**Kick-off memo: head for the 1,250 kW vertical hydro generator**

Small hydro stations are ordering this generator, and we need its head: the upper bracket that stands on the stator frame, carries the turning weight on a thrust bearing, guides the shaft and feeds the field through slip rings. We expect to build 50 a year and want a making cost of 40,000 euro or less.

**Load and duty**
- 250 kN downward, including a 7,000 kg rotor; 15 kN sideways.
- 600 r/min, always clockwise from above; runaway 1,200 r/min.
- 8,000 hours a year for 25 years.
- It must run down unharmed if the station loses power.
- Sag under full thrust: 1 mm at most.

**Fits**
- Stator frame: four seats at 90°, each with two M24 bolts from below at radii 890 and 1,030 mm and a 20 mm dowel at 960.
- Rotor hub: eight M24 on 265 mm, 200 mm spigot. Its jacks lift 4 mm.
- Cooling water: two DN25 PN16 flanges, up to 100 L/min at 2 bar and 25 °C. The oil must stay below 55 °C.
- Field: 125 V DC, 110 A.
- The station reads speed twice, independently, as well as bearing temperature and oil level.

**Limits**
- 2,500 mm across, 1,050 mm above the stator frame, 2,000 kg with oil.
- Shaft voltage must drive no current through either bearing.
- No finger may reach the shaft or the field circuit (IP20).
- Brushes are changed without a crane, and the thrust bearing's stationary wearing surfaces without drawing anything off the shaft.

**Our works**

We are a heavy fabrication and machining shop. There is no money for moulds or dies. We have one large mill, so big pieces must need few set-ups.

**Design reasoning**

## What 250 kN asks of the head

Each of the four seats carries 250/4 = 62.5 kN at radius 960. The load arrives near the shaft, so the bracket has to bridge almost a metre and sag less than 1 mm. Stiffness sizes it, and strength matters only locally. The other hard demands are 25 years of running, a run-down without station power, and bearing repairs with the shaft's parts left in place.

| Choice | Taken | Rejected | Why it loses |
|---|---|---|---|
| Bracket | four-armed weldment, 380 deep | flat round plate | 1 mm of sag needs about 85 thick (0.05·F·a²/D, a = 960), or 2,600 kg out to the arms' radius of 1,115 |
| Thrust bearing | eight tilting pads in oil | roller thrust bearing | 200,000 h at 600 r/min needs a rating of 250·7,200^0.3 = 3,600 kN, and its one-piece rings leave only over the shaft's end |
| Guide bearing | pads on the thrust collar's rim, same bath | separate bearing above | it needs a journal, an oil bath and a shaft seal of its own, which add cost and height |
| Cooling | water tubes in the bath | oil pump and outside cooler | the pump stops with the station's power |
| Oil seal at the shaft | standpipe | lip seal | it would rub at 5.7 m/s on the 180 shaft, above the windings |

## Bridging the four seats

Each arm has one 15 web between a 12 top flange and a 12 foot, both 224 wide. At the deck's rim the moment is 62.5·(0.960 − 0.686) = 17 kN m. With I = 238·10⁶ mm⁴ that gives 14 MPa, so the depth is there for stiffness.

The drum in the middle is also the oil bath. Its 40 floor takes the thrust. Twelve 25 ribs and a 30 ledge ring box the floor's rim. I estimate 150 MPa at the ribs' toes, so floor and ribs are S355. The price aim keeps the bracket's other plates in S235.

The one large mill shapes the layout. The guide carrier's seat has a radius of 445 and the deck's bore one of 470, so ledge, floor and deck can all be machined from above. The soles are machined from below.

## Hanging the rotor, and changing a pad

A collar is shrunk on the shaft. With 0.06 interference on 170 the grip is about 0.12·25 MPa·π·170·150 = 240 kN, less than the load. A split lock ring in a shaft groove therefore carries the thrust, and a key keeps the collar from turning.

Under the collar a 33 thick hardened-and-tempered disc runs on the pads. Eight pads of 35° span radii 135 to 250. Inside their 1 mm edge chamfers they bear 250,000/(8·13,060) = 2.4 MPa (2.3 over the full outline). The shaft turns one way only, so each pad pivots at 58% of its length.

Each pad stands on an M24 × 1.5 screw that evens the loads at erection. Its thread relief is 21.8 across: 31,250/373 = 84 MPa, which suits 42CrMo4.

The guide pads have 0.12 clearance a side. One pad can take the whole 15 kN at about 1.5 MPa.

With the rotor jacked 4 and the stops backed off, a thrust pad draws out sideways while the collar stays on.

## Oil that stays in and stays cool

The oil stands at 255 and the standpipe's rim at 295. A labyrinth with 0.5 gap closes the lid.

I estimate 11.4 kW of bearing loss. Twenty copper hoops of 15 × 1.5 give 40 m of tube, or π·0.015·40 = 1.9 m². At 80 L/min, ten in parallel run at 0.00133/(10·113·10⁻⁶) = 1.2 m/s, so the water makes two passes. I expect the bath about 20 K above the water.

Without water, 90 L of oil holds about 157 kJ/K and warms by 11.4·60/157 = 4.4 K a minute at rated speed.

## 110 A on to a turning shaft

Two steel slip rings of 240 each have two brushes of 25 × 32: 110/(2·8) = 6.9 A/cm². Springs press with 18 N on a new brush, which is 18/800 = 22 kPa. All four brushes sit behind hood windows.

Glass-epoxy insulates the disc from the collar and the guide pads from their carrier. A wheel of 30 teeth gives two separate pickups 300 Hz each.

## Pieces and how they are made

At 50 a year, plate is cut from drawings and the castings come from foam patterns.

| Pieces | Material | Process and what it asks |
|---|---|---|
| Arms, base ring, deck, ledge, drum | S235 | cut, rolled, welded, relieved as one; seats machined afterwards |
| Floor, ribs | S355 | flame-cut, welded in |
| Bearing seat | S355 | flame-cut, turned |
| Guide carrier | cast iron | cast from a foam pattern, turned all over |
| Collar | cast steel | cast from a foam pattern; bore, journal and face ground in one holding |
| Disc | 42CrMo4 | forged ring, turned, ground, lapped |
| Shaft, lock ring | C45 | shaft turned and ground; ring flame-cut, milled, ground |
| Pads | S235 with white metal | milled and tinned; lining cast on, then machined as a set |
| Hoops; header | copper; brass | rolled and brazed; milled |
| Water boss, pipes | 304 | milled, sawn, welded in |
| Cover, hood, air grille | S235 | laser-cut, rolled, welded; only rims turned |
| Bus rings, brush holders | brass C260 | laser-cut; holders bent; tinned |
| Insulation | G10 laminate | turned, routed or sawn |

## Bought

Brushes, Pt100 probes, speed pickups, float gauge, ball valve, breather, terminals, glands, insulating pillars, conduit, keys, O-rings and fasteners.

## Building it up, in the works and in the station

1. Weld and relieve the bracket, weld on the finished fittings, machine and paint.
2. Fit seat, support screws and thrust pads.
3. Stand the shaft on the rotor, with its leads already drawn in, and lower the bracket over it.
4. Shrink on the collar with its disc and fit the lock ring.
5. Plumb the shaft, even the pads' loads and lock their screws.
6. Lower the tested cooler, draw it to its boss, and fit the baffle.
7. Fit carrier and guide pads, and set the clearance.
8. Close the lid and labyrinth; fit toothed wheel, pickups and cover.
9. Fit slip rings, brush gear and hood, connect the field cables, and close the screens.

## Check against the brief

| Target | Verdict |
|---|---|
| Stator, rotor and water fits | met: four soles with M24 at radii 890 and 1,030 and a 20 dowel hole at 960; eight M24 on 265 round a 200 recess, with 6 of rise for the jacks' 4; two DN25 PN16 flanges |
| 2,500 across | met: 2,241 over the arms' corners |
| 1,050 high | met: 922 |
| 2,000 kg with oil | met by estimate: 1,780; to be weighed |
| Sag 1 mm | estimated 0.7; to be tested |
| 250 kN, 15 kN, 25 years | pads at 2.4 and 1.5 MPa; to be tested |
| Runaway at 1,200 r/min | open until the slip rings' grip is calculated; then to be tested |
| Oil below 55 °C | estimated 45; to be tested |
| Run-down without power | no pump to fail, but if the water stops too, oil at 45 °C reaches 55 in 10/4.4 = 2.3 minutes at rated speed, and sooner at runaway. The buyer must give the run-down time, and the oil's heating has to be worked out from it before release; then to be tested |
| 110 A field | 55 A on each 60 A brush if the two share evenly; to be tested |
| No bearing current | met: laminate at least 2 thick at both bearings |
| IP20 | met at the screens, with slots 6.2 high at most; to be tested at the 25 hole round the field cables. The 25 gap between base ring and stator frame would let in a 12.5 ball, so a grille 22 high is welded under the ring: its slots are 6 high, and 25 − 22 = 3 stays free under it. That meets IP20 if the frame's top reaches in to radius 621, which its drawing must show. Slots and free strip leave 51,500 of the gap's 97,900 mm² open; whether that chokes the generator's cooling air has to be worked out |
| Speed twice, temperature, level | met: two pickups, each with its own cable, four Pt100 and two level contacts |
| Brushes without a crane | met, through the windows: a brush weighs 65 g, and they are 226 high |
| Pads with the shaft's parts in place | met: the carrier's bore radius of 256 passes the collar's 250, the cover's 128 passes the slip rings' 120, and the jacks' 4 frees a pad from its 3 deep recess |
| No moulds or dies | met: cut plate and foam patterns |
| Few set-ups | met for ledge, floor and deck, which are cut together from above; the soles and the water boss's joint face are cut from other sides |
| 40,000 euro | not costed; served by S235 plate, foam patterns and the pumpless bath |

I accept these weak spots, except the slip rings' grip:
- A thrust pad comes out only after hood, brushes, cover, lid, carrier, baffle and cooler, so it is a long job.
- The off-centre pivots suit one direction of turning.
- Disc and collar are reamed as a pair, so a spare disc must be reamed through its own collar.
- The slip rings hold by shrink alone. I estimate 44 MPa cold, but only 20 with the rings 60 K warmer. This one stays open: what 25 years of creep in the laminate sleeve, and runaway, leave of that grip must be calculated before the drawings go out.
- Each hood screen has twelve screws, and the one round the field cables has to be slid back along them.

design.py (build123d, millimetres) builds the pieces and their assembly, and ends with product, the parts list, where each made piece names the folder of its shop programs. Its other words: bodies: what moves as one, the first standing still; joins: how the copies of a body hold; joints: a tree, each at 0 in the pose drawn; after: joints that move first; holds_by: the pair that keeps a setting, or hand, or load; stops: copies that meet at the end of a range; springs: their two ends; order: each copy with the way it comes from, and how far; show: about six seconds of the product at work; stands: false if it is held, hung or bolted down; mounted: what a wall, door or bench holds; comes_out: pulls right out; part_of: the larger machine; carries: the load of its use; yearly: how many are made in a year; spec: the ratings, loads, sizes and flows of such a product; tools: tool points with their payload; harnesses: wires and cables with their ends, holds and runs, cut to length; fills: oil, gas, sand, potting or vacuum in a vessel, not drawn; tolerances: datums, sizes and fits that matter, by piece. Part 1 of 6:

FILE: design.py
"""Head of a suspended vertical hydro generator: upper bracket, thrust and guide bearings, oil cooler and slip rings."""
import functools
import math

from build123d import *
from build123d.topology import SkipClean


# Heights count from the stator frame's top, angles from +x anticlockwise. The shaft turns clockwise, seen from above.
RPM, THRUST_N, ROTOR_KG = 600, 250000, 7000
FIELD_V, FIELD_A = 125, 110
OIL_LEVEL, OIL_LITRES = 255, 90

# Standard fasteners, by thread diameter
PITCH = {4: 0.7, 5: 0.8, 6: 1, 8: 1.25, 10: 1.5, 12: 1.75, 16: 2, 24: 3}
FINE = 1.5
CLEAR = {4: 4.5, 5: 5.5, 6: 6.6, 8: 9, 10: 11, 12: 13.5, 16: 17.5}
HEX_AF = {5: 8, 6: 10, 8: 13, 10: 16, 12: 18, 16: 24, 20: 30}
HEX_HEAD = {6: 4, 8: 5.3, 10: 6.4, 12: 7.5, 16: 10}
NUT_H = {5: 4.7, 10: 8.4, 20: 10}  # M20 is the thin nut
CAP_HEAD = {4: (7, 3), 5: (8.5, 4), 6: (10, 5), 8: (13, 6), 10: (16, 8), 12: (18, 10)}  # head, key
PAN_HEAD = {5: (9.5, 3.7), 6: (12, 4.6)}  # diameter, height
WASHER = {4: (4.3, 9, 0.8), 5: (5.3, 10, 1), 6: (6.4, 12, 1.6), 8: (8.4, 16, 1.6), 10: (10.5, 20, 2), 12: (13, 24, 2.5)}  # bore, outside, thickness
SPRING_WASHER = {6: (6.1, 11.8, 1.6), 8: (8.1, 14.8, 2), 10: (10.2, 18.1, 2.2), 12: (12.2, 21.1, 2.5), 16: (16.2, 27.4, 3.5)}  # DIN 127 B, pressed flat
SINK = {4: (4.8, 9), 5: (5.5, 11.2), 6: (6.6, 13.5)}  # hole and countersink for ISO 10642
BLIND = {4: 9, 5: 16, 6: 16, 8: 22, 10: 24, 12: 24}  # depth of a blind tapped hole
EYE_BOLT_HOLE_L = 28
RELIEF_W, RELIEF_CORNER = 4.5, 1.5  # of the groove in which a turned thread ends
PIPE_THREAD_OUT = 5  # the length of a pipe's thread that stays outside its port
SMALL_EDGE, EDGE, BIG_EDGE = 0.5, 1, 2  # chamfers and corner radii
WELD_GAP, BRAZE_GAP = 0.05, 0.1  # welded pieces are drawn touching; the welder dresses them to a gap of up to 1
SHRINK, PRESS, SLIP, SPIGOT_PLAY = 0.06, 0.04, 0.04, 0.1  # interference and play, on diameter
PULL_DOWEL_D, PULL_DOWEL_L, PULL_DOWEL_DEPTH, PULL_THREAD, PULL_THREAD_L = 10, 35, 15, 6, 10  # ISO 8735; its holes are reamed together
PULL_DOWEL_TIGHT, DOWEL_SLIP_D = 0.015, 10.03  # m6 in the bracket; the hole of the piece that lifts off is then eased
PLUGS = {"M10x1": dict(d=10, long=8, head=14, high=3, key=5), "G3/4": dict(d=26.441, long=16, head=32, high=4, key=12),
         "M30x1.5": dict(d=30, long=16, head=36, high=4, key=17)}  # DIN 908

# Cable glands by thread, cables and their lugs
GLAND_BODY = {12: (14, 19, 6), 20: (24, 24, 7)}  # across flats, height, length of thread
GLAND_NUT, GLAND_PLAY = {20: (24, 3), 32: (36, 4)}, 0.3  # across flats, thickness
PROBE_CABLE_D, SIGNAL_CABLE_D, FIELD_CABLE_D = 3.7, 4.8, 11.6
FIELD_LUG = dict(w=18.5, t=2.6, palm=10.5, reach=37, d=12.4, barrel=18)  # 50 mm2
PIGTAIL_LUG = dict(w=12, t=1.6, palm=6.5, reach=24, d=8, barrel=12)  # 16 mm2

# Bracket; it sags 0.7 under the full thrust
ARMS, ARM_R, ARM_W, ARM_TOP, NOSE_R, STRAP_T, WEB_T = 4, 1115, 224, 405, 260, 12, 15
EYE_R, EYE_Z, EYE_D, EYE_RING_D, EYE_RING_T, EYE_RING_EDGE = 876, 132, 72, 136, 6, 3
SOLE_R, SOLE_L, SOLE_W, SOLE_T, SOLE_BOLT, SOLE_PITCH, SOLE_DOWEL, SOLE_CORNER = 960, 220, 100, 25, 24, 140, 20, 10
RUN_OUT_D, RUN_OUT = 28, 9  # pockets over the soles' holes, in which drill, tap and reamer end
BASE_R, BASE_BORE_R, BASE_T = 630, 505, 12
BASE_TOP = SOLE_T + BASE_T
GRILLE_R, GRILLE_T, GRILLE_H, GRILLE_SLOTS, GRILLE_SLOT, GRILLE_PITCH = 623, 2, 22, 72, (46, 6), 9  # two rows of slots; 3 stays free over the stator frame
DRUM_R, DRUM_T = 542, 15
BATH_R = DRUM_R - DRUM_T
DECK_R, DECK_BORE_R, DECK_T, DECK_TOP, DECK_CHAMFER = 686, 470, 22, 410, 1.5
DECK_Z = DECK_TOP - DECK_T
FLOOR_Z, FLOOR_T, FLOOR_RECESS, FLOOR_HOLE_L = 45, 40, 3, 27
FLOOR_TOP = FLOOR_Z + FLOOR_T
FLOOR_ISLAND_R, FLOOR_BEVEL = 122, 8  # the island carries the standpipe's fillet, and keeps the cutter 4 clear of the splash ring
LEDGE_BORE_R, LEDGE_T, LEDGE_TOP, LEDGE_RECESS = 400, 30, 208, 8
LEDGE_Z, CARRIER_Z = LEDGE_TOP - LEDGE_T, LEDGE_TOP - LEDGE_RECESS
LEDGE_PORT_R, LEDGE_PORT_D = 478, 50
RIBS, RIB_T, RIB_R, RIB_SNIPE = 12, 25, 405, 20
STANDPIPE_D, STANDPIPE_T, STANDPIPE_TOP = 220, 6, OIL_LEVEL + 40
STANDPIPE_Z = FLOOR_Z + 8  # set back in the floor's bore for a second fillet from below
SPLASH_R, SPLASH_T, SPLASH_Z = 118, 4, 275

# Fittings on the drum
TUBE_A, TUBE_R, TUBE_D, TUBE_T, TUBE_TOP = 245.3, 598, 42.4, 3.2, 218
TUBE_BUSH_BORE, TUBE_BUSH_LIP, TUBE_BUSH_L, BARB, BARB_L = 16, 4, 14, 0.8, 4
FORK_Z, LEVEL_SLEEVE_A, LEVEL_SLEEVE_Z = 230, 234.5, 290  # where the taped cables part, and where the sleeve on the gauge's cable ends
DRAIN_A, DRAIN_R, DRAIN_D, DRAIN_T, DRAIN_CIRCLE_R, DRAIN_SCREWS = 235.4, 588, 84, 10, 30, 6
DRAIN_SEAT_D = 72  # the cover is chamfered down to its gasket, which leaves a land of 10 for the drum's fillet of 8
DRAIN_PIPE_D, DRAIN_PIPE_T, DRAIN_BEND, DRAIN_LOW, DRAIN_GASKET_BORE, SUMP_R = 16, 2, 24, 10, 30, 460
VALVE_A, VALVE_R, VALVE_Z, VALVE_L, VALVE_THREAD_L = 315, 617, 80, 62, 16  # the bath is filled, sampled and emptied here
VALVE_LOCK_R, VALVE_LOCK_HOLE, VALVE_TAIL_TOP, VALVE_TAIL_T = 20, 5.1, 37.3, 5  # the lever is pinned shut to a lug of the body
LOCK_PIN_D, LOCK_PIN_L, LOCK_PIN_SHOULDER, LOCK_PIN_HANDLE = 5, 16, (9, 2), (32, 12, 13)
WELL_L, WELL_W, WELL_DEPTH = 60, 40, 18  # the floor's lowest place, behind the valve
NIPPLE = dict(d=26.9, wall=3.2, thread=26.441, pitch=1.814, inside=12, long=VALVE_R - VALVE_L / 2 - BATH_R)  # G3/4
GASKET_T, GASKET_SET = 2, 1.7  # free, and bolted down
EARTH_A, EARTH_R = 298, 596
GAUGE_A, GAUGE_R, GAUGE_PORT_Z, ELBOW_D, ELBOW_T, ELBOW_BEND = 223.4, 595, 97, 22, 3, 33
SOCKET_Z, SOCKET_D, SOCKET_NECK, SOCKET_DEPTH, GAUGE_THREAD, GAUGE_SEAL_T = 137, 50, 34, 10, 20, 1.5
GAUGE_Z, GLASS_Z, GLASS_TOP, GAUGE_TOP, GAUGE_D, GLASS_D, GLASS_T = 166, 180, 298, 332, 56, 51, 3
STEM_D, FLOAT_D, FLOAT_H, GAUGE_LEAD_Z, GAUGE_LEAD_R = 8, 40, 30, 324, 34
SOCKET_NECK_L, SOCKET_CONE_TOP, SOCKET_H = 8, 16, GAUGE_Z - GAUGE_SEAL_T - SOCKET_Z
FLOAT_Z = OIL_LEVEL - FLOAT_H / 3
BOX_A, BOX_R, BOX_W, BOX_Z, BOX_H, BOX_T, BOX_RETURN = 245, 610, 246, 300, 84, 3, 70
POST_D, POST_Y, POST_Z, POST_HOLE_L = 16, 109, 341, 16
POST_SLOPE, POST_L = math.degrees(math.asin(POST_Y / DRUM_R)), BOX_R - BOX_T - math.sqrt(DRUM_R**2 - POST_Y**2)
RAIL_R, RAIL_Z, RAIL_L, RAIL_SCREW_Y, RAIL_HOLE_L, FLAT_H = 538, 328, 136, 61, 10, 50
TERMINALS, TERMINAL_W, TERMINAL_H, TERMINAL_MOUTH, END_STOP_W = 18, 5.2, 47.7, 22.8, 8
TERMINAL_R = RAIL_R + 2
TERMINAL_YS = [(k - (TERMINALS - 1) / 2) * TERMINAL_W for k in range(TERMINALS)]
GLAND_THREAD, GLAND_SPREAD, GLAND_ZS = 12, 8.5, (322, 356)
SPEED_TERMINALS, PROBE_TERMINALS = (2, 8), (5, 11, 14, 17)  # the middle one of each three
DECK_GLAND_R, DECK_GLAND_YS, DECK_GLAND_ROOM = 563, [TERMINAL_YS[k - 1] for k in SPEED_TERMINALS], 26

# Wide cover and hood
SHELL_T, MESH_T, FRAME_T = 4, 1, 3
COVER_R, COVER_LIP, COVER_TOP, COVER_TOP_T, COVER_FOOT_T, COVER_EDGE = 598, 3, 590, 10, 15, 5
COVER_FOOT_BORE_R, COVER_BORE_R, COVER_BOLT_R = 550, 128, 572  # the cover lifts off over the slip rings
COVER_PIN_D, COVER_PIN_L, COVER_PIN_HOLE = 10, 30, 10.2  # they centre the brush gear on the shaft
COVER_SHELL_Z = DECK_TOP + COVER_FOOT_T
HOOD_R, HOOD_LIP, HOOD_TOP, HOOD_LID_T, HOOD_EDGE = 274, 4, 922, 5, 3
HOOD_FOOT_BORE_R, HOOD_FOOT_T, HOOD_BOLT_R, HOOD_RIM_BORE_R, HOOD_SCREW_R = 238, 8, 251, 248, 258
HOOD_RIM_Z = HOOD_TOP - 2 * HOOD_LID_T
# Windows: shell radius, count, first angle, degrees wide, sill, height, columns and rows of slots, columns and rows of screws
COVER_WINDOW = dict(r=COVER_R, count=8, first=22.5, arc=31, sill=448, high=100, columns=18, rows=12, screws=(4, 3))
HOOD_WINDOW = dict(r=HOOD_R, count=4, first=0, arc=54, sill=623, high=226, columns=14, rows=26, screws=(4, 4))
FRAME_W, MESH_BAR = 16, 2.5
EDGE_BREAK = 0.3  # what brush or tumbler takes off the cut edges of screens and frames
NOTCH_FIRST, NOTCH_COLUMNS, NOTCH_ROWS, NOTCH_MARGIN = 6, 6, 6, -1  # slots that are opened for the field cables
GUARD_T, GUARD_LAP, GUARD_FOOT, GUARD_SPLIT, GUARD_HOLE_D, GUARD_HOLE_Z = 4, 6, 20, 0.4, 25, 653  # no finger passes beside the cables
GUARD_SCREW_AS = (-2.5, 5, 13.5, 18.5)  # from the middle of the cables' window; the screws end behind its frame
GUARD_R, GUARD_SCREW_Z = HOOD_R - SHELL_T, HOOD_WINDOW["sill"] - FRAME_W / 2

# Field conduit
CONDUIT_D, CONDUIT_T, CONDUIT_R, CONDUIT_BEND, CONDUIT_END = 32, 2, 704, 135, 345
CONDUIT_KNEE_R, CONDUIT_RISE, CONDUIT_MOUTH_R, CONDUIT_HUMP_R, CONDUIT_HUMP = 415, 17, 295, 520, 8
CONDUIT_A = 270 + math.degrees(math.asin((ARM_W + CONDUIT_D) / 2 / CONDUIT_R))  # it runs down the side of an arm
CONDUIT_Z = COVER_TOP + CONDUIT_D / 2
CONDUIT_MOUTH_Z = CONDUIT_Z + (CONDUIT_KNEE_R - CONDUIT_MOUTH_R) * math.tan(math.radians(CONDUIT_RISE))
CONDUIT_WAY = [(CONDUIT_MOUTH_R, CONDUIT_MOUTH_Z), (CONDUIT_KNEE_R, CONDUIT_Z), (CONDUIT_HUMP_R, CONDUIT_Z),
               (CONDUIT_R, CONDUIT_Z + (CONDUIT_R - CONDUIT_HUMP_R) * math.tan(math.radians(CONDUIT_HUMP))), (CONDUIT_R, CONDUIT_END)]
CLIP_R, CLIP_W, CLIP_T, CLIP_SCREW_Y = 443, 12, 1.5, 28

# Field terminal box, on the far side of the conduit's arm
FIELD_BOX_W, FIELD_BOX_H, FIELD_BOX_D, FIELD_BOX_T, FIELD_BOX_Z = 150, 260, 100, 3, 205
LIP_H, LIP_W, LIP_ROOT, LIP_SCREWS, FIELD_COVER_PLAY = 20, 144, 10, (110, 234), 0.6
STANDOFF_D, STANDOFF_L, STANDOFF_GRID = 20, 56, (110, 190)
POLE_PITCH, LINK_Y, LINK_PITCH, LINK_L, LINK_W, LINK_T, PILLAR_H, PILLAR_INSERT = 66, -20, 60, 90, 30, 5, 50, 17.5
FIELD_GLAND, FITTING_THREAD_L, FITTING_SEAT = 20, 12, CONDUIT_END - FIELD_BOX_Z - FIELD_BOX_H / 2
ENTRY_Z = (ARM_W + CONDUIT_D - WEB_T) / 2 - STANDOFF_L  # conduit and glands, from the box's back

# Shaft, collar and mirror disc
SHAFT_Z, FLANGE_D, FLANGE_T, FLANGE_RECESS_D, FLANGE_RECESS, FLANGE_BOLT_R, FLANGE_BOLT = 3, 330, 36, 200, 5, 132.5, 24
SHAFT_D, SHAFT_BORE, SHAFT_FILLET, COLLAR_BORE, GROOVE_D, SHAFT_HEAD_D, SHAFT_NECK_D, HUB_BORE = 180, 50, 12, 170, 150, 168, 140, 110
COLLAR_SEAT_Z, COLLAR_TOP, LOCK_T, SHAFT_HEAD_TOP, HUB_Z, SHAFT_TOP = 305, 455, 25, 520, 618, 798
JOURNAL_R, JOURNAL_TOP, SKIRT_R, COLLAR_R, COLLAR_CONE_R, COLLAR_CONE_TOP, COLLAR_EYE_R = 250, 300, 125, 150, 180, 345, 134
NECK_FILLET, SKIRT_CORNER, SEAL_LEAD = 5, 5, 5
VENT_D, VENT_Z, VENT_L = 8, 341, 74
CONE_SLOPE = math.degrees(math.atan((COLLAR_CONE_R - COLLAR_R) / (COLLAR_CONE_TOP - JOURNAL_TOP)))
VENT_R = COLLAR_R + (COLLAR_CONE_TOP - VENT_Z) * math.tan(math.radians(CONE_SLOPE))
LOCK_R, LOCK_BORE, LOCK_SCREW_R, SPLIT = 120, 150.2, 103, 1
COLLAR_KEY = dict(w=40, h=22, l=125, shaft=13, hub=9.4, z=380)  # DIN 6885 A
HUB_KEY = dict(w=28, h=16, l=100, shaft=10, hub=6.4, z=708)  # DIN 6885 A
JACK_LIFT, ROTOR_RISE = 4, FLOOR_Z - SHAFT_Z - FLANGE_T  # the stroke of the jacks under the rotor, and the room over the flange
FILM = 0.04  # mean oil film between pads and mirror disc; 0.02 at their trailing edges
MIRROR_Z, MIRROR_T, MIRROR_BORE_R, SHIM_T = 172, 33, 130, 2
COLLAR_Z = MIRROR_Z + MIRROR_T + SHIM_T
MIRROR_BOLT_R, BUSH_D, BUSH_BORE, BUSH_HEAD_D, BUSH_HEAD_T, DOWEL_D, DOWEL_L, DOWEL_DEPTH = 205, 18, 12.5, 28, 6, 16, 40, 18
BUSH_L, BUSH_PLAY, SHIM_LAP = JOURNAL_TOP - COLLAR_Z - 1, 0.4, 2

# Thrust bearing
SEAT_R, SEAT_BORE_R, SEAT_TOP, SEAT_BOLT_R, SEAT_COUNTERBORE_D, SEAT_COUNTERBORE = 270, 125, 115, 250, 20, 13
SEAT_Z = FLOOR_TOP - FLOOR_RECESS
PADS, PAD_BORE_R, PAD_ARC, PAD_Z, PAD_FOOT_T, PAD_GAP = 8, 135, 35, 138, 14.5, 21
WHITE_METAL = 2  # tin babbitt as finished; it is cast thicker on the tinned steel of each pad, and is then machined
PAD_H = MIRROR_Z - FILM - PAD_Z  # the pads bear 2.3 MPa
PIVOT_R, PIVOT_SHARE, PAD_ROCK = 195, 0.58, dict(tilt=1, lean=1, turn=0.5)
PIVOT_A = (0.5 - PIVOT_SHARE) * PAD_ARC
SUPPORT_THREAD, SUPPORT_Z, SUPPORT_HEX_Z, SUPPORT_AF, SUPPORT_HEX_T, SUPPORT_NOSE_D, SUPPORT_TOP, SUPPORT_CROWN = 24, 86, 117, 30, 14, 24, 140, 400
DISC_D, DISC_T, DISC_RECESS, NOSE_PLAY, NOSE_ROOT = 56, 13, 3, 0.6, 0.8
DISC_Z = SUPPORT_TOP - DISC_RECESS
DISC_POCKET = DISC_Z + DISC_T - PAD_Z
LOCK_PLATE_T, LOCK_PLATE_ARM, LOCK_PLATE_ARC, LOCK_TAIL_R, LOCK_TAIL_ARC, LOCK_CORNER = 8, 67, 60, 78, 80, 3
JAWS_W, JAWS_TIP, JAWS_PLAY = 52, 14, 0.3
STOP_R, STOP_D, STOP_L, STOP_AF, STOP_FOOT, STOP_HEAD_D, STOP_HEAD_T, STOP_THREAD, STOP_THREAD_L = 215, 20, 40, 16, 21, 28, 6, 12, 22
PROBE_A, PROBE_Z, PROBE_THREAD, PROBE_D, PROBE_L, PROBE_UP = -11.25, 162, 8, 4, 50, 16
PROBE_PITCH, PROBE_SOCKET_L, PROBE_WELL_D, PROBE_WELL_L = 1, 12, 4.3, 51
THRUST_PROBE_L, THRUST_WELL_L = 25, 26  # it reads at 78% of the pad's width, and comes out in the 34.5 that the cooler leaves
GUIDE_PROBE_R, OIL_PROBE_A, OIL_PROBE_R = 261, 264, 460
LEAD_CLIP_R, LEAD_CLIP_T, LEAD_CLIP_SCREW_Y, LEDGE_CLIP_A, LEDGE_CLIP_R = 415, 0.8, 10, 229.5, 468
BRIDGE_R, BRIDGE_Z, BRIDGE_D, BRIDGE_W, BRIDGE_BEND = 495, 260, 8, 70, 12
BRIDGE_LEG = BATH_R - WELD_GAP - BRIDGE_R

# Guide bearing
GUIDE_PLAY, GUIDE_BACK_R, GUIDE_ARC, GUIDE_Z, GUIDE_H, GUIDE_WEDGE_L = 0.12, 285, 30, 213, 80, 8
GUIDE_BORE_R = JOURNAL_R + GUIDE_PLAY
GUIDE_WEDGE_A = GUIDE_ARC / 2 - math.degrees(GUIDE_WEDGE_L / GUIDE_BORE_R)
GUIDE_SETTING = 2  # how far a pad is backed off while the shaft is plumbed
GUIDE_ROCK = [-1.6, 1.7]  # degrees, until an end of a pad that is backed off meets the journal; the running clearance leaves it 0.1
GUIDE_MID = GUIDE_Z + GUIDE_H / 2
CUP_R, CUP_D, CUP_L, CUP_FLOOR, BUTTON_D, BUTTON_L, BUTTON_FLOOR = 268, 44, 20, 3, 36, 13, 8
GUIDE_TIP_R = CUP_R + CUP_FLOOR + BUTTON_FLOOR
GUIDE_THREAD, GUIDE_NOSE_D, GUIDE_NOSE_L, GUIDE_SCREW_L, GUIDE_AF, GUIDE_HEAD_T, GUIDE_CROWN = 20, 16, 10, 72, 22, 12, 100
CARRIER_BORE_R, CARRIER_WALL_R, CARRIER_BACK_R, CARRIER_R, CARRIER_T, CARRIER_SPOT_R, CARRIER_SPOT_D = 256, 295, 330, 445, 20, 328, 48
CARRIER_BOLT_R, CARRIER_PORT_R, CARRIER_PORT_D = 422, 357, 36
CARRIER_PLAY, CARRIER_FILLET, RETURN_D, RETURN_Z = 0.3, 5, 25, 248
CARRIER_DOWEL_AS = (105, 315)  # the carrier goes back one way only, and its pads keep their setting
REST_R, REST_BORE_R = 294.5, 254
REST_T, KEEPER_BORE_R, KEEPER_T, KEEPER_SCREW_R = 2, 277, 8, 312
CARRIER_TOP = GUIDE_Z + GUIDE_H + 1

# Oil cooler and its water pipes: 40 m of tube, 1.9 m2, hold the bath 20 K over 80 L/min of water, which makes two passes at 1.2 m/s
COOLER_A, COOLER_SPREAD, COOLER_Z = 45, 13, 144
HOOP_R, HOOP_D, HOOP_T, HOOP_PITCH, HOOP_RISE, HOOP_COLUMNS, HOOP_ROWS = 308, 15, 1.5, 21, 20, 4, 5
HOOP_RS = [HOOP_R + k * HOOP_PITCH for k in range(HOOP_COLUMNS)]
HOOP_ZS = [(k - (HOOP_ROWS - 1) / 2) * HOOP_RISE for k in range(HOOP_ROWS)]
BUNDLE_R, BUNDLE_BORE_R, BUNDLE_H = sum(HOOP_RS) / HOOP_COLUMNS, 296, 106
TUBE_SHEET_L, TUBE_SHEET_T, SHEET_SCREW_GRID = 110, 15, (93, 30, 2, 4)
HEADER_R, HEADER_L, HEADER_Z, HEADER_ROOM, HEADER_ROOM_DEPTH, HEADER_CORNER = 390, 110, FLOOR_TOP + 2, (77, 93), 18, 6
PASS_ROOM = (HEADER_ROOM[0] - 2 * HOOP_PITCH, HEADER_ROOM[1])
ROOMS = {-1: [(side * HOOP_PITCH, PASS_ROOM) for side in (-1, 1)], 1: [(0, HEADER_ROOM)]}  # by flank, place and size: outlet and inlet; return
PORT_D, PORT_Y, PORT_Z = 25, 36, 132
PORTS = {-1: (0, 34), 1: (32, 84)}  # rise and length of inlet and outlet
CROSS_BORES = [(BUNDLE_R + HOOP_PITCH, PORT_Z, 42), (314, 177, 82)]  # radius, height, length; the outlet's lies on top, so that the water carries the air out
FLUSH_D, FLUSH_Z, FLUSH_SLANT, FLUSH_L = 8, 101, 30, 36  # two drains, whose soles lie under the rooms' floors and the lowest hoops' bores
FLUSH_RING_BORE, FLUSH_CORD, FLUSH_SEAT, FLUSH_THREAD, FLUSH_PITCH, FLUSH_THREAD_L, FLUSH_SEAL_T = 9, 2, 1.5, 10, 1, 12, 1
HEADER_SCREW_Z, HEADER_HOLE_L, TELLTALE_D = 19, 34, 8
ORING_CORD, ORING_GROOVE_W, ORING_GROOVE, PORT_RING_BORE, FACE_RING_BORE, FACE_RING_H, FACE_RING_CORNER = 3, 4, 2.3, 38, 115, 70, 12
PORT_RING_R, FLUSH_RING_R = (PORT_RING_BORE + ORING_CORD) / 2, (FLUSH_RING_BORE + FLUSH_CORD) / 2
FACE_RING_W = math.pi * (FACE_RING_BORE + ORING_CORD) / 2 + (4 - math.pi) * FACE_RING_CORNER - FACE_RING_H
BOSS_L, BOSS_W, BOSS_H, BOSS_DROP, BOSS_SOCKET = 170, 140, 80, 6, 12  # its middle lies that far under the ports
BOSS_ARC = 2 * math.degrees(math.asin((BOSS_W / 2 + WELD_GAP) / BATH_R))
WATER_D, WATER_T, WATER_L, WATER_SPLAY = 33.7, 3.2, 125, 20
STAY_T, STAY_R, STAY_LEG_W, STAY_LEG_H, STAY_FOOT_L, STAY_SCREW_Y, STAY_HOLE = 3, 383, 18, 48, 30, 18, 11
BAFFLE_Z, BAFFLE_T, BAFFLE_R, BAFFLE_BORE_R, BAFFLE_SCREW_R = 145, 2, 297, 256, 284
BAFFLE_PLAY, PROBE_NOTCH_R, PROBE_NOTCH_W = 3, 275, 18
SPACER_TUBE_D, SPACER_TUBE_T = 16, 3
WATER_FLANGE_D, WATER_FLANGE_T, WATER_BOLT_R, WATER_HOLE, WATER_FACE_D, WATER_FACE_T, WATER_FLANGE_BORE = 115, 18, 42.5, 14, 68, 2, 34  # EN 1092-1 DN25 PN16

# Bath lid
LID_R, LID_BORE_R, LID_T, LID_BOLT_R, LID_PORT_A, LID_PORT_R, LID_PORT = 520, 162, 8, 497, 22.5, 430, 30
LID_HOLE_L, LID_SPLIT, SPLIT_SEAL_T = 18, 3.4, 5
LID_Z = DECK_TOP + GASKET_SET
LID_TOP = LID_Z + LID_T
JOINT_R, JOINT_L, JOINT_W, JOINT_T, JOINT_PITCH, JOINT_ROWS = 355, 328, 56, 5, 130, 32
SEAL_R, SEAL_T, SEAL_SCREW_R, SEAL_GAP, SEAL_SPLIT = 190, 18, 177, 0.5, 0.1
SEAL_GROOVES, SEAL_GROOVE_R, SEAL_LAND, SEAL_DRAIN_R, SEAL_DRAIN_D = 3, 159, 1.5, 156, 4
SEAL_BORE_R, SEAL_PITCH = COLLAR_R + SEAL_GAP, (SEAL_T - SEAL_LAND) / SEAL_GROOVES
SEAL_PIN_D, SEAL_PIN_L, SEAL_PIN_DEPTH, SEAL_PIN_PLAY, SEAL_PIN_A, LID_DOWEL_A = 5, 20, 5, 0.02, 15, 22.5  # two to each half, that far from the split

# Two speed pickups, one for the governor and one for the overspeed trip, 300 Hz at rated speed
WHEEL_R, WHEEL_BORE_R, WHEEL_T, TEETH, TOOTH_GAP, TOOTH_H = 165, LOCK_R + SPIGOT_PLAY, 15, 30, 20, 10
SENSOR_SPREAD, SENSOR_GAP, SENSOR_D, SENSOR_PITCH, SENSOR_L, SENSOR_THREAD_L, SENSOR_NUT = 10, 1, 12, 1, 60, 42, (17, 4)
SENSOR_R, SENSOR_Z, SEAL_TOP = WHEEL_R + SENSOR_GAP, COLLAR_TOP + WHEEL_T / 2, LID_TOP + SEAL_T
STAND_R, STAND_L, STAND_W, STAND_H, STAND_T, STAND_SCREW_Y, STAND_HOLE = 195, 28, 44, 38, 3, 15, 12.5

# Slip rings and brush gear
HUB_D, HUB_FLANGE_D, HUB_FLANGE_T, HUB_TOP, SLEEVE_D, SPACER_D, SPACER_BORE = 150, 190, 12, 800, 162, 176, 162.5
HUB_LEAD, RING_SHRINK = 3, 0.1  # hub, sleeve and rings hold by this interference alone: 44 MPa cold, 20 with the rings 60 K warmer
HUB_PLAY = 0.12  # on the shaft; the grip of the rings takes 0.07 of it
RING_R, RING_W, RING_PITCH = 120, 40, 80
SLEEVE_Z = HUB_Z + HUB_FLANGE_T
RING_ZS = [SLEEVE_Z + k * RING_PITCH - RING_W for k in (1, 2)]
LEAD_R, LEAD_THREAD_L, LEAD_HOLE_L, LEAD_TOP, LEAD_TUBE_D, LEAD_TUBE_BORE, LEAD_TUBE_L = 101, 22, 28, 870, 22, 16.5, 105
LONG_STUD, SHORT_STUD = dict(d=12, across=14), dict(d=16, across=20)  # the upper ring steadies the long one; the short one stands free at runaway speed
END_PLATE_D, END_PLATE_T, END_SCREW_R = 140, 12, 41
LEAD_Y, LEAD_PINCH = 10, 0.2
CLEAT_L, CLEAT_W, CLEAT_T, CLEAT_CORNER, CLEAT_NOTCH_R, CLEAT_SCREWS, CLEAT_SLOT = 78, 17, 12, 3, 7, (32, 9), 2
CLEAT_Z, CLEAT_NOTCH_Y = HUB_TOP + END_PLATE_T, FIELD_CABLE_D / 2 - LEAD_PINCH - CLEAT_NOTCH_R
LEAD_ROOM_D, LEAD_ROOM_H, LEAD_BELL, LEAD_EXIT_D, LEAD_EXIT_Z, LEAD_END_R = 88, 30, 18, 18, SHAFT_Z + FLANGE_T / 2, 230  # the leads leave by the flange's rim
RIM_STEP_R, RIM_STEP_Y, RIM_CLEAT_R, RIM_CLEAT_L, RIM_CLEAT_T, RIM_SCREW_PITCH = 147, 13, 155, 34, 15, 23
BRUSH_W, BRUSH_H, BRUSH_L, BRUSH_PLAY, BRUSH_POCKET, BRUSH_LIFT, PIGTAIL_X = 25, 32, 50, 0.2, 4, 10, 44
HOLDER_GAP, HOLDER_W, HOLDER_T, HOLDER_BRIDGE, HOLDER_BRIDGE_H, HOLDER_CORNER = 3, 40, 4, 101, 34, 3
HOLDER_SCREW_Y, HOLDER_EAR_W, HOLDER_EAR_SPAN = 24, 20, 66
BRUSH_BOX_L, BRUSH_BOX_H, BRUSH_BOX_SCREWS, PIGTAIL_SLOT_L, PIGTAIL_SLOT_W = 35, 36, (22, 32.6), 18, 9
BRUSH_BOX_R, BRUSH_UP = RING_R + HOLDER_GAP + BRUSH_BOX_L / 2, HOLDER_T + (BRUSH_H + BRUSH_PLAY) / 2
SPRING_D, SPRING_WIRE, SPRING_COILS, SPRING_FREE = 20, 1.2, 11, 111  # 18 N on a new brush, 13.5 N on one that has worn 15
SPRING_GUIDE_T, SPRING_SEAT_H, SPRING_SEAT_T, SPRING_TAB, SPRING_PEG, SPRING_PEG_PLAY = 8, 26, 6, 32, (5, 7), 0.4
PEG_HOLE = (SPRING_GUIDE_T + SPRING_PEG_PLAY, SPRING_PEG[1] + SPRING_PEG_PLAY)
BLADE_H, BLADE_BARB, BLADE_BARB_L, ROUTER_RELIEF = 15, 0.8, 6, 4
SPRING_R, SPRING_L = RING_R + BRUSH_L - BRUSH_POCKET, HOLDER_BRIDGE - SPRING_SEAT_T - BRUSH_L + BRUSH_POCKET
BUS_R, BUS_W, BUS_T, PIGTAIL_A, PIGTAIL_LUG_TURN, FIELD_LUG_A, FIELD_LUG_TURNS = 190, 50, 8, -35, 120, 287, (-15, 45)
STUD_L, STUD_SLEEVE_D, INSULATOR_D, INSULATOR_BORE, INSULATOR_CAP_L = 210, 16, 32, 16.5, 20
STACK_TOP = RING_ZS[1] + INSULATOR_CAP_L
STUD_SLEEVE_BORE, STUD_SLEEVE_L = 10.5, STACK_TOP - COVER_TOP - 0.3


def around(count, first=0):
    return [first + 360 * k / count for k in range(count)]


BOTH = (-1, 1)
ARM_AS, RIB_AS, LEDGE_PORT_AS = around(ARMS), around(RIBS), around(RIBS, 180 / RIBS)
PAD_AS, GAP_AS, CARRIER_PORT_AS = around(PADS), around(PADS, 180 / PADS), around(2 * PADS, PROBE_A)
PROBED_PAD_AS, LEAD_CLIP_AS = PAD_AS[5:7], CARRIER_PORT_AS[10:13]
MIRROR_BOLT_AS, DOWEL_AS, DIAGONAL_AS, HALF_AS = around(6, 30), around(2), around(4, 45), around(2)
LID_BOLT_AS, SEAL_SCREW_AS = around(16, 11.25), around(6, 30)
LID_DOWEL_AS, SEAL_PIN_AS = ([half + a for half in HALF_AS for a in (off, 180 - off)] for off in (LID_DOWEL_A, SEAL_PIN_A))
COVER_BOLT_AS, HOOD_BOLT_AS, HOOD_SCREW_AS = around(COVER_WINDOW["count"], COVER_WINDOW["first"]), around(8, 22.5), around(6)
DRAIN_SCREW_AS, CABLE_WINDOW_A = around(DRAIN_SCREWS, 180 / DRAIN_SCREWS), around(HOOD_WINDOW["count"], HOOD_WINDOW["first"])[-1]
STAY_AS, SENSOR_AS = around(4, COOLER_A)[1:], [BOX_A + side * SENSOR_SPREAD for side in BOTH]
BAFFLE_SCREW_AS, EYE_BOLT_AS, WATER_AS = around(6, 25), around(2, 90), [COOLER_A + side * WATER_SPLAY for side in BOTH]
GLANDS = [(BOX_A + side * GLAND_SPREAD, z) for side in BOTH for z in GLAND_ZS[::side]]
BRUSHES = [(a, z) for k, z in enumerate(RING_ZS) for a in around(2, 90 * k)]
POLE_XS = [side * POLE_PITCH / 2 for side in BOTH]
LINK_STUDS = [(x, LINK_Y - end * LINK_PITCH / 2) for end in BOTH for x in POLE_XS]  # the machine's pair above, the exciter's below

UP = (Align.CENTER, Align.CENTER, Align.MIN)
DOWN = (Align.CENTER, Align.CENTER, Align.MAX)
ON_EDGE, OVER = Rot(90, 0, 0), Rot(180, 0, 0)


def spot(angle, r, z=0, side=0):
    """A point r out along a bearing, and side across it."""
    c, s = math.cos(math.radians(angle)), math.sin(math.radians(angle))
    return (r * c - side * s, r * s + side * c, z)


def upright(angle, r=0, z=0, side=0):
    """A place with x pointing outward and z up."""
    return Rot(0, 0, angle) * Pos(r, side, z)


def outward(angle, r=0, z=0, side=0):
    """A place with z pointing outward and y up."""
    return upright(angle, r, z, side) * Plane.YZ.location


def circle_of(angles, r, z=0):
    return Locations(*[upright(a, r, z) for a in angles])


def annulus(outer, inner, z=0):
    with BuildSketch(Plane.XY.offset(z)) as ring:
        Circle(outer)
        Circle(inner, mode=Mode.SUBTRACT)
    return ring.sketch


def section(*points, base=0):
    """The half section of a round piece from (radius, height) corners; base is the height of its origin."""
    with BuildSketch(Plane.XZ) as half:
        Polygon(*[(r, z - base) for r, z in points], align=None)
    return half.sketch


def sector(outer, inner, arc, z=0):
    """Part of a ring, even about +x."""
    with BuildSketch(Plane.XY.offset(z)) as part:
        with BuildLine():
            rim = CenterArc((0, 0), outer, -arc / 2, arc)
            bore = CenterArc((0, 0), inner, -arc / 2, arc)
            Line(rim @ 0, bore @ 0)
            Line(rim @ 1, bore @ 1)
        make_face()
    return part.sketch


def hexagon(across, z=0):
    with BuildSketch(Plane.XY.offset(z)) as six:
        RegularPolygon(across / 2, 6, major_radius=False)
    return six.sketch


def root_d(d, pitch):
    """The diameter of a thread's relief."""
    return round(d - 1.5 * pitch, 1)


def threaded_stem(d, pitch, long):
    """A turned thread below a shoulder on z = 0, with its relief and its chamfer."""
    root, crest = root_d(d, pitch) / 2, d / 2
    with BuildPart() as stem:
        with BuildSketch(Plane.XZ):
            Polygon((0, 0), (0, -long), (root, -long), (crest, crest - root - long), (crest, -RELIEF_CORNER), (root + RELIEF_CORNER, 0), align=None)
            with Locations((root, 0)):
                RectangleRounded(d, RELIEF_W, RELIEF_CORNER, align=(Align.MIN, Align.MAX), mode=Mode.SUBTRACT)
        revolve(axis=Axis.Z)
    return stem.part


def countersink(d, above=0):
    """The sizes of the hole for a countersunk screw, taken at the face or above it."""
    return dict(radius=SINK[d][0] / 2, counter_sink_radius=SINK[d][1] / 2 + above, counter_sink_angle=90)


def plain_ring(outer, inner, high):
    with BuildPart() as ring:
        extrude(annulus(outer, inner), amount=high)
    return ring.part


def threaded_pipe(d, wall, thread, pitch, inside, long):
    """The origin is where it leaves the port into which it is screwed with thread sealant."""
    bore, crest, root, run_out = d / 2 - wall, thread / 2, root_d(thread, pitch) / 2, PIPE_THREAD_OUT + RELIEF_W
    with BuildPart() as pipe:
        revolve(section((bore, -inside), (root, -inside), (crest, BIG_EDGE - inside), (crest, run_out), (d / 2, run_out + EDGE), (d / 2, long), (bore, long)), Axis.Z)
    return pipe.part


def folded(plane, thick, *corners):
    """The section of a sheet that is bent to the left at each of its outer corners."""
    with BuildSketch(plane) as strip:
        with BuildLine():
            FilletPolyline(*corners, radius=2 * thick)
            offset(amount=thick, side=Side.LEFT)
        make_face()
    return strip.sketch


def channel(wide, deep):
    """The section of a cover whose face lies on z = 0."""
    return folded(Plane.XZ, BOX_T, (wide / 2, -deep), (wide / 2, 0), (-wide / 2, 0), (-wide / 2, -deep))


def bent_tube(d, wall, bend, *corners):
    """A tube bent in the XZ plane."""
    with BuildPart() as tube:
        with BuildLine(Plane.XZ) as way:
            FilletPolyline(*corners, radius=bend)
        (x0, z0), (x1, z1) = corners[:2]
        with BuildSketch(Plane(origin=(x0, 0, z0), x_dir=(0, 1, 0), z_dir=(x1 - x0, 0, z1 - z0))):
            Circle(d / 2)
            Circle(d / 2 - wall, mode=Mode.SUBTRACT)
        sweep(path=way.wire())
    return tube.part


# Bracket weldment


def make_base_ring():
    with BuildPart() as ring:
        extrude(annulus(BASE_R, BASE_BORE_R), amount=BASE_T)
        chamfer(ring.edges().filter_by(GeomType.CIRCLE), SMALL_EDGE)
        with Locations(upright(TUBE_A, TUBE_R)):
            Hole(TUBE_D / 2 - TUBE_T)
        with Locations(upright(EARTH_A, EARTH_R) * OVER):
            CounterSinkHole(10 / 2, 10 / 2 + SMALL_EDGE, counter_sink_angle=90)
        with Locations(upright(DRAIN_A, DRAIN_R)):
            Hole(DRAIN_PIPE_D / 2)
            Cone(DRAIN_PIPE_D, DRAIN_PIPE_D / 2, DRAIN_PIPE_D / 2, align=UP, mode=Mode.SUBTRACT)  # clears the pipe's bend
            with circle_of(DRAIN_SCREW_AS, DRAIN_CIRCLE_R), Locations(OVER):
                CounterSinkHole(6 / 2, 6 / 2 + SMALL_EDGE, counter_sink_angle=90)
    return ring.part


def make_air_grille():
    """A slotted strip, rolled and welded under the base ring, that lets air but no finger pass over the stator frame."""
    with BuildPart() as grille:
        extrude(annulus(GRILLE_R, GRILLE_R - GRILLE_T), amount=GRILLE_H)
        with Locations(*[outward(a, GRILLE_R, (GRILLE_H + side * GRILLE_PITCH) / 2) for a in around(GRILLE_SLOTS, 180 / GRILLE_SLOTS) for side in BOTH]):
            Box(*GRILLE_SLOT, 4 * GRILLE_T, mode=Mode.SUBTRACT)
    return grille.part


def make_drum():
    with BuildPart() as drum:
        extrude(annulus(DRUM_R, BATH_R), amount=DECK_Z - BASE_TOP)
        with Locations(outward(GAUGE_A, DRUM_R, GAUGE_PORT_Z - BASE_TOP)):
            Hole(ELBOW_D / 2 + WELD_GAP, 2 * DRUM_T)
        window = upright(COOLER_A) * sector(DRUM_R + 1, BATH_R - 1, BOSS_ARC, PORT_Z - BOSS_DROP - BASE_TOP)  # for the water boss
        extrude(window, amount=BOSS_H / 2 + WELD_GAP, both=True, mode=Mode.SUBTRACT)
        with Locations(outward(VALVE_A, DRUM_R, VALVE_Z - BASE_TOP)):
            Hole(NIPPLE["d"] / 2 + WELD_GAP, 2 * DRUM_T)
        with Locations(*[outward(a, DRUM_R, z - BASE_TOP) for a, z in GLANDS]):  # M12 x 1.5
            Hole(GLAND_THREAD / 2, 2 * DRUM_T)
        with Locations(outward(BOX_A, RAIL_R, RAIL_Z - BASE_TOP)):  # flat for the terminal rail
            Box(BOX_W, FLAT_H, DRUM_T, align=UP, mode=Mode.SUBTRACT)
            with GridLocations(2 * RAIL_SCREW_Y, 0, 2, 1):
                Hole(5 / 2, RAIL_HOLE_L)
    return drum.part


def make_deck():
    with BuildPart() as deck:
        extrude(annulus(DECK_R, DECK_BORE_R), amount=DECK_T)
        chamfer(deck.edges().group_by(Axis.Z)[-1], DECK_CHAMFER)
        chamfer(deck.edges().group_by(Axis.Z)[0], SMALL_EDGE)
        with circle_of(LID_BOLT_AS, LID_BOLT_R, DECK_T):  # blind, as the bath lies under them
            Hole(10 / 2, LID_HOLE_L)
        with circle_of(LID_DOWEL_AS, LID_BOLT_R, DECK_T):
            Hole(PULL_DOWEL_D / 2, PULL_DOWEL_DEPTH)
        with circle_of(COVER_BOLT_AS, COVER_BOLT_R):
            Hole(12 / 2)
        with circle_of(HALF_AS, COVER_BOLT_R, DECK_T):
            Hole(COVER_PIN_D / 2, COVER_PIN_L - COVER_FOOT_T)
        with Locations(*[upright(BOX_A, DECK_GLAND_R, 0, y) for y in DECK_GLAND_YS]):  # M12 x 1.5 for the speed sensors' cables
            Hole(GLAND_THREAD / 2)
    return deck.part


def make_arm_foot():
    with BuildPart() as foot:
        with BuildSketch():
            Rectangle(ARM_R - STRAP_T, ARM_W, align=(Align.MAX, Align.CENTER))
            with Locations((STRAP_T - ARM_R, 0)):
                Circle(BASE_R + WELD_GAP, mode=Mode.SUBTRACT)
        extrude(amount=BASE_T)
        chamfer(foot.edges().filter_by(Axis.X), SMALL_EDGE)
        with Locations((SOLE_R + STRAP_T - ARM_R, 0)), GridLocations(SOLE_PITCH / 2, 0, 3, 1):
            Hole(RUN_OUT_D / 2, RUN_OUT)
    return foot.part


def make_arm_web():
    """Lies flat: x runs out from the drum, y up from the base ring."""
    with BuildPart() as web:
        with BuildSketch() as plate:
            Rectangle(ARM_R - STRAP_T - DRUM_R, ARM_TOP - STRAP_T - BASE_TOP, align=Align.MIN)
            fillet(plate.vertices().group_by(Axis.X)[-1].sort_by(Axis.Y)[-1], NOSE_R - STRAP_T + 1)
            with Locations((0, DECK_Z - BASE_TOP)):
                Rectangle(DECK_R - DRUM_R + WELD_GAP, DECK_T, align=Align.MIN, mode=Mode.SUBTRACT)
            with Locations((EYE_R - DRUM_R, EYE_Z - BASE_TOP)):  # lifting hole
                Circle(EYE_D / 2, mode=Mode.SUBTRACT)
        extrude(amount=WEB_T)
    return web.part


def make_arm_flange():
    """The top flange, rolled down round the arm's nose; the origin is the outer foot of the nose."""
    with BuildPart() as strap:
        with BuildSketch(Plane.XZ):
            for inset, mode in ((0, Mode.ADD), (STRAP_T, Mode.SUBTRACT)):
                with BuildLine():
                    root, top = DRUM_R - ARM_R, ARM_TOP - SOLE_T - inset
                    FilletPolyline((-inset, 0), (-inset, top), (root, top), radius=NOSE_R - inset)
                    Polyline((root, top), (root, 0), (-inset, 0))
                make_face(mode=mode)
        extrude(amount=ARM_W / 2, both=True)
        sides = strap.edges().filter_by(Plane.XZ).filter_by(lambda edge: edge.length > 2 * STRAP_T)
        toe = strap.edges().group_by(Axis.Z)[0].sort_by(Axis.X)[-1]
        chamfer([*sides, toe], SMALL_EDGE)
        with Locations((-ARM_R, 0, 0)):
            Cylinder(DECK_R + WELD_GAP, ARM_TOP, align=UP, mode=Mode.SUBTRACT)
    return strap.part


def make_hole_ring():
    with BuildPart() as ring:
        extrude(annulus(EYE_RING_D / 2, EYE_D / 2), amount=EYE_RING_T)
        fillet(ring.edges().group_by(Axis.Z)[-1], EYE_RING_EDGE)
    return ring.part


def make_sole():  # bolted and dowelled from below, through the stator frame's top ring
    with BuildPart() as sole:
        with BuildSketch():
            RectangleRounded(SOLE_L, SOLE_W, SOLE_CORNER)
        extrude(amount=SOLE_T)
        Hole(SOLE_DOWEL / 2)
        with GridLocations(SOLE_PITCH, 0, 2, 1):
            Hole(SOLE_BOLT / 2)
    return sole.part


def make_bath_floor():
    with BuildPart() as floor:
        extrude(annulus(BATH_R - WELD_GAP, STANDPIPE_D / 2 + WELD_GAP), amount=FLOOR_T)
        chamfer(floor.edges().group_by(Axis.Z)[-1].sort_by(SortBy.RADIUS)[-1], FLOOR_BEVEL)  # for the seam, which lies flush under the water boss
        extrude(annulus(SEAT_R, FLOOR_ISLAND_R, FLOOR_T), amount=-FLOOR_RECESS, mode=Mode.SUBTRACT)
        with circle_of(GAP_AS, SEAT_BOLT_R, FLOOR_T - FLOOR_RECESS):
            Hole(12 / 2, FLOOR_HOLE_L)
        with circle_of(STAY_AS, BAFFLE_SCREW_R, FLOOR_T), Locations((0, -STAY_SCREW_Y)):
            Hole(8 / 2, FLOOR_HOLE_L)
        with circle_of(BAFFLE_SCREW_AS, BAFFLE_SCREW_R, FLOOR_T):
            Hole(8 / 2, FLOOR_HOLE_L)
        with Locations(upright(DRAIN_A, SUMP_R)):
            Hole(DRAIN_PIPE_D / 2)
        with BuildSketch(Plane(upright(VALVE_A, BATH_R, FLOOR_T))):
            SlotOverall(2 * WELL_L, WELL_W)
        extrude(amount=-WELL_DEPTH, mode=Mode.SUBTRACT)
    return floor.part


def make_standpipe():  # keeps the oil from the shaft without a rubbing seal
    return plain_ring(STANDPIPE_D / 2, STANDPIPE_D / 2 - STANDPIPE_T, STANDPIPE_TOP - STANDPIPE_Z)


def make_splash_ring():  # turns back the oil that creeps up the standpipe
    return plain_ring(SPLASH_R, STANDPIPE_D / 2 + WELD_GAP, SPLASH_T)


def make_rib():  # its cropped corners clear the ring welds and let the oil drain
    with BuildPart() as rib:
        with BuildSketch() as plate:
            Rectangle(BATH_R - WELD_GAP - RIB_R, LEDGE_Z - FLOOR_TOP, align=Align.MIN)
            chamfer(plate.vertices().group_by(Axis.X)[-1], RIB_SNIPE)
        extrude(amount=RIB_T)
    return rib.part


def make_ledge():  # all that is machined after welding lies within the deck's bore
    with BuildPart() as ledge:
        extrude(annulus(BATH_R - WELD_GAP, LEDGE_BORE_R), amount=LEDGE_T)
        with Locations((0, 0, LEDGE_T)):
            Hole(CARRIER_R, LEDGE_RECESS)
        with circle_of(GAP_AS, CARRIER_BOLT_R):
            Hole(16 / 2)
        with circle_of(CARRIER_DOWEL_AS, CARRIER_BOLT_R, LEDGE_T - LEDGE_RECESS):
            Hole(PULL_DOWEL_D / 2, PULL_DOWEL_DEPTH)
        with circle_of(LEDGE_PORT_AS, LEDGE_PORT_R):
            Hole(LEDGE_PORT_D / 2)
        with Locations(upright(OIL_PROBE_A, OIL_PROBE_R, LEDGE_T)):
            CounterBoreHole(PROBE_WELL_D / 2, PROBE_THREAD / 2, PROBE_SOCKET_L)
        with Locations(upright(LEDGE_CLIP_A, LEDGE_CLIP_R - LEAD_CLIP_SCREW_Y, LEDGE_T)):
            Hole(5 / 2, BLIND[5])
    return ledge.part


def make_wire_tube():
    return plain_ring(TUBE_D / 2, TUBE_D / 2 - TUBE_T, TUBE_TOP - BASE_TOP)


def make_drain_pipe():  # from the bath floor, under the drum and up to its cover; opened only to flush the emptied bath
    reach = DRAIN_R - SUMP_R
    return bent_tube(DRAIN_PIPE_D, DRAIN_PIPE_T, DRAIN_BEND, (0, FLOOR_Z + FLOOR_T / 2 - DRAIN_LOW), (0, 0), (reach, 0), (reach, BASE_TOP - DRAIN_LOW))


def make_gauge_elbow():
    return bent_tube(ELBOW_D, ELBOW_T, ELBOW_BEND, (BATH_R - GAUGE_R, 0), (0, 0), (0, SOCKET_Z + SOCKET_DEPTH - GAUGE_PORT_Z))


def make_gauge_socket():
    with BuildPart() as socket:
        revolve(section((0, 0), (SOCKET_NECK / 2, 0), (SOCKET_NECK / 2, SOCKET_NECK_L), (SOCKET_D / 2, SOCKET_CONE_TOP), (SOCKET_D / 2, SOCKET_H), (0, SOCKET_H)), Axis.Z)
        Hole(GAUGE_THREAD / 2)
        Hole(ELBOW_D / 2 + WELD_GAP, SOCKET_DEPTH)
    return socket.part


def water_way(side, along=0):
    """A place on a water pipe's axis, from between the ports on the boss's inner face."""
    return Pos(BOSS_L - BOSS_SOCKET, side * PORT_Y) * outward(side * WATER_SPLAY, along)

def flush_places(along):
    """Places on the axes of the cooler's two drains, from the boss's inner face."""
    return [outward(0, along, FLUSH_Z - PORT_Z, side * PORT_Y) for side in BOTH]


def make_water_boss():
    """Welded through the drum, it takes the pull of the station's pipes. What passes an O-ring on its inner face runs out of the tell-tale."""
    with BuildPart() as boss:
        with Locations((0, 0, -BOSS_DROP)):
            Box(BOSS_L, BOSS_W, BOSS_H, align=(Align.MIN, Align.CENTER, Align.CENTER))
        with Locations(*flush_places(BOSS_L)):  # the cooler is drained and its silt flushed out here, with the pipes on
            CounterBoreHole(FLUSH_D / 2, FLUSH_THREAD / 2, FLUSH_THREAD_L)
        with Locations(outward(0)):
            Hole(TELLTALE_D / 2)
            with GridLocations(2 * PORT_Y, 0, 2, 1):
                Hole(PORT_D / 2)
            with GridLocations(0, 2 * HEADER_SCREW_Z, 1, 2):
                Hole(CLEAR[12] / 2)
        with Locations(*[water_way(side) for side in BOTH]):
            Cylinder(WATER_FLANGE_BORE / 2, WATER_L, align=UP, mode=Mode.SUBTRACT)
    return boss.part


def make_lead_bridge():  # the probes' leads are tied to it where they leave the oil
    half = BRIDGE_W / 2
    with BuildPart() as bridge:
        with BuildLine() as way:
            FilletPolyline((BRIDGE_LEG, -half), (0, -half), (0, half), (BRIDGE_LEG, half), radius=BRIDGE_BEND)
        with BuildSketch(Plane(outward(0, BRIDGE_LEG, 0, -half))):
            Circle(BRIDGE_D / 2)
        sweep(path=way.wire())
    return bridge.part


def make_oil_nipple():
    return threaded_pipe(**NIPPLE)


def make_box_standoff():
    with BuildPart() as standoff:
        Cylinder(STANDOFF_D / 2, STANDOFF_L, align=DOWN)
        Hole(8 / 2, BLIND[8])
    return standoff.part


def make_cover_post():  # its foot is sawn to the drum's slope
    with BuildPart() as post:
        Cylinder(POST_D / 2, POST_L + POST_D, align=DOWN)
        split(bisect_by=Plane(Pos(0, 0, -POST_L) * Rot(0, POST_SLOPE, 0)))
        Hole(6 / 2, POST_HOLE_L)
    return post.part


# Fittings on the drum


def make_drain_cover():
    with BuildPart() as cover:
        Cylinder(DRAIN_D / 2, DRAIN_T, align=UP)
        chamfer(cover.edges().group_by(Axis.Z)[0], (DRAIN_D - DRAIN_SEAT_D) / 2)
        with circle_of(DRAIN_SCREW_AS, DRAIN_CIRCLE_R, DRAIN_T):
            CounterSinkHole(**countersink(6))
    return cover.part


def make_drain_gasket():
    with BuildPart() as gasket:
        extrude(annulus(DRAIN_SEAT_D / 2, DRAIN_GASKET_BORE / 2), amount=GASKET_T)
        with circle_of(DRAIN_SCREW_AS, DRAIN_CIRCLE_R):
            Hole(CLEAR[6] / 2)
    return gasket.part


def make_terminal_cover():
    """Open below for the cables."""
    with BuildPart() as cover:
        extrude(channel(BOX_W, BOX_RETURN), amount=BOX_H, dir=(0, 1, 0))
        with Locations((-POST_Y, POST_Z - BOX_Z), (POST_Y, POST_Z - BOX_Z)):
            Hole(CLEAR[6] / 2)
    return cover.part


def saddle(d, thick, screw_y, feet):
    """A clip with one foot or two, for a conduit or cable that runs along x."""
    grip, foot = d / 2, screw_y + 0.6 * CLIP_W
    with BuildPart() as clip:
        with BuildSketch(Plane.YZ):
            with BuildLine():
                Polyline((-grip, grip), (-grip, grip / 5), (-grip - thick, grip / 5), (-grip - thick, grip))
                CenterArc((0, grip), grip, 0, 180)
                CenterArc((0, grip), grip + thick, 0, 180)
                FilletPolyline((grip, grip), (grip, 0), (foot, 0), radius=2 * thick)
                FilletPolyline((grip + thick, grip), (grip + thick, thick), (foot, thick), radius=thick)
                Line((foot, 0), (foot, thick))
            make_face()
        extrude(amount=CLIP_W / 2, both=True)
        with Locations((0, screw_y)):
            Hole(CLEAR[5] / 2)
        if feet == 2:
            mirror(about=Plane.XZ)
    return clip.part


def make_conduit_clip():
    return saddle(CONDUIT_D, CLIP_T, CLIP_SCREW_Y, feet=2)


def make_lead_clip():
    return saddle(PROBE_CABLE_D, LEAD_CLIP_T, LEAD_CLIP_SCREW_Y, feet=1)


def make_field_conduit():
    return bent_tube(CONDUIT_D, CONDUIT_T, CONDUIT_BEND, *[(r - CONDUIT_R, z) for r, z in CONDUIT_WAY])
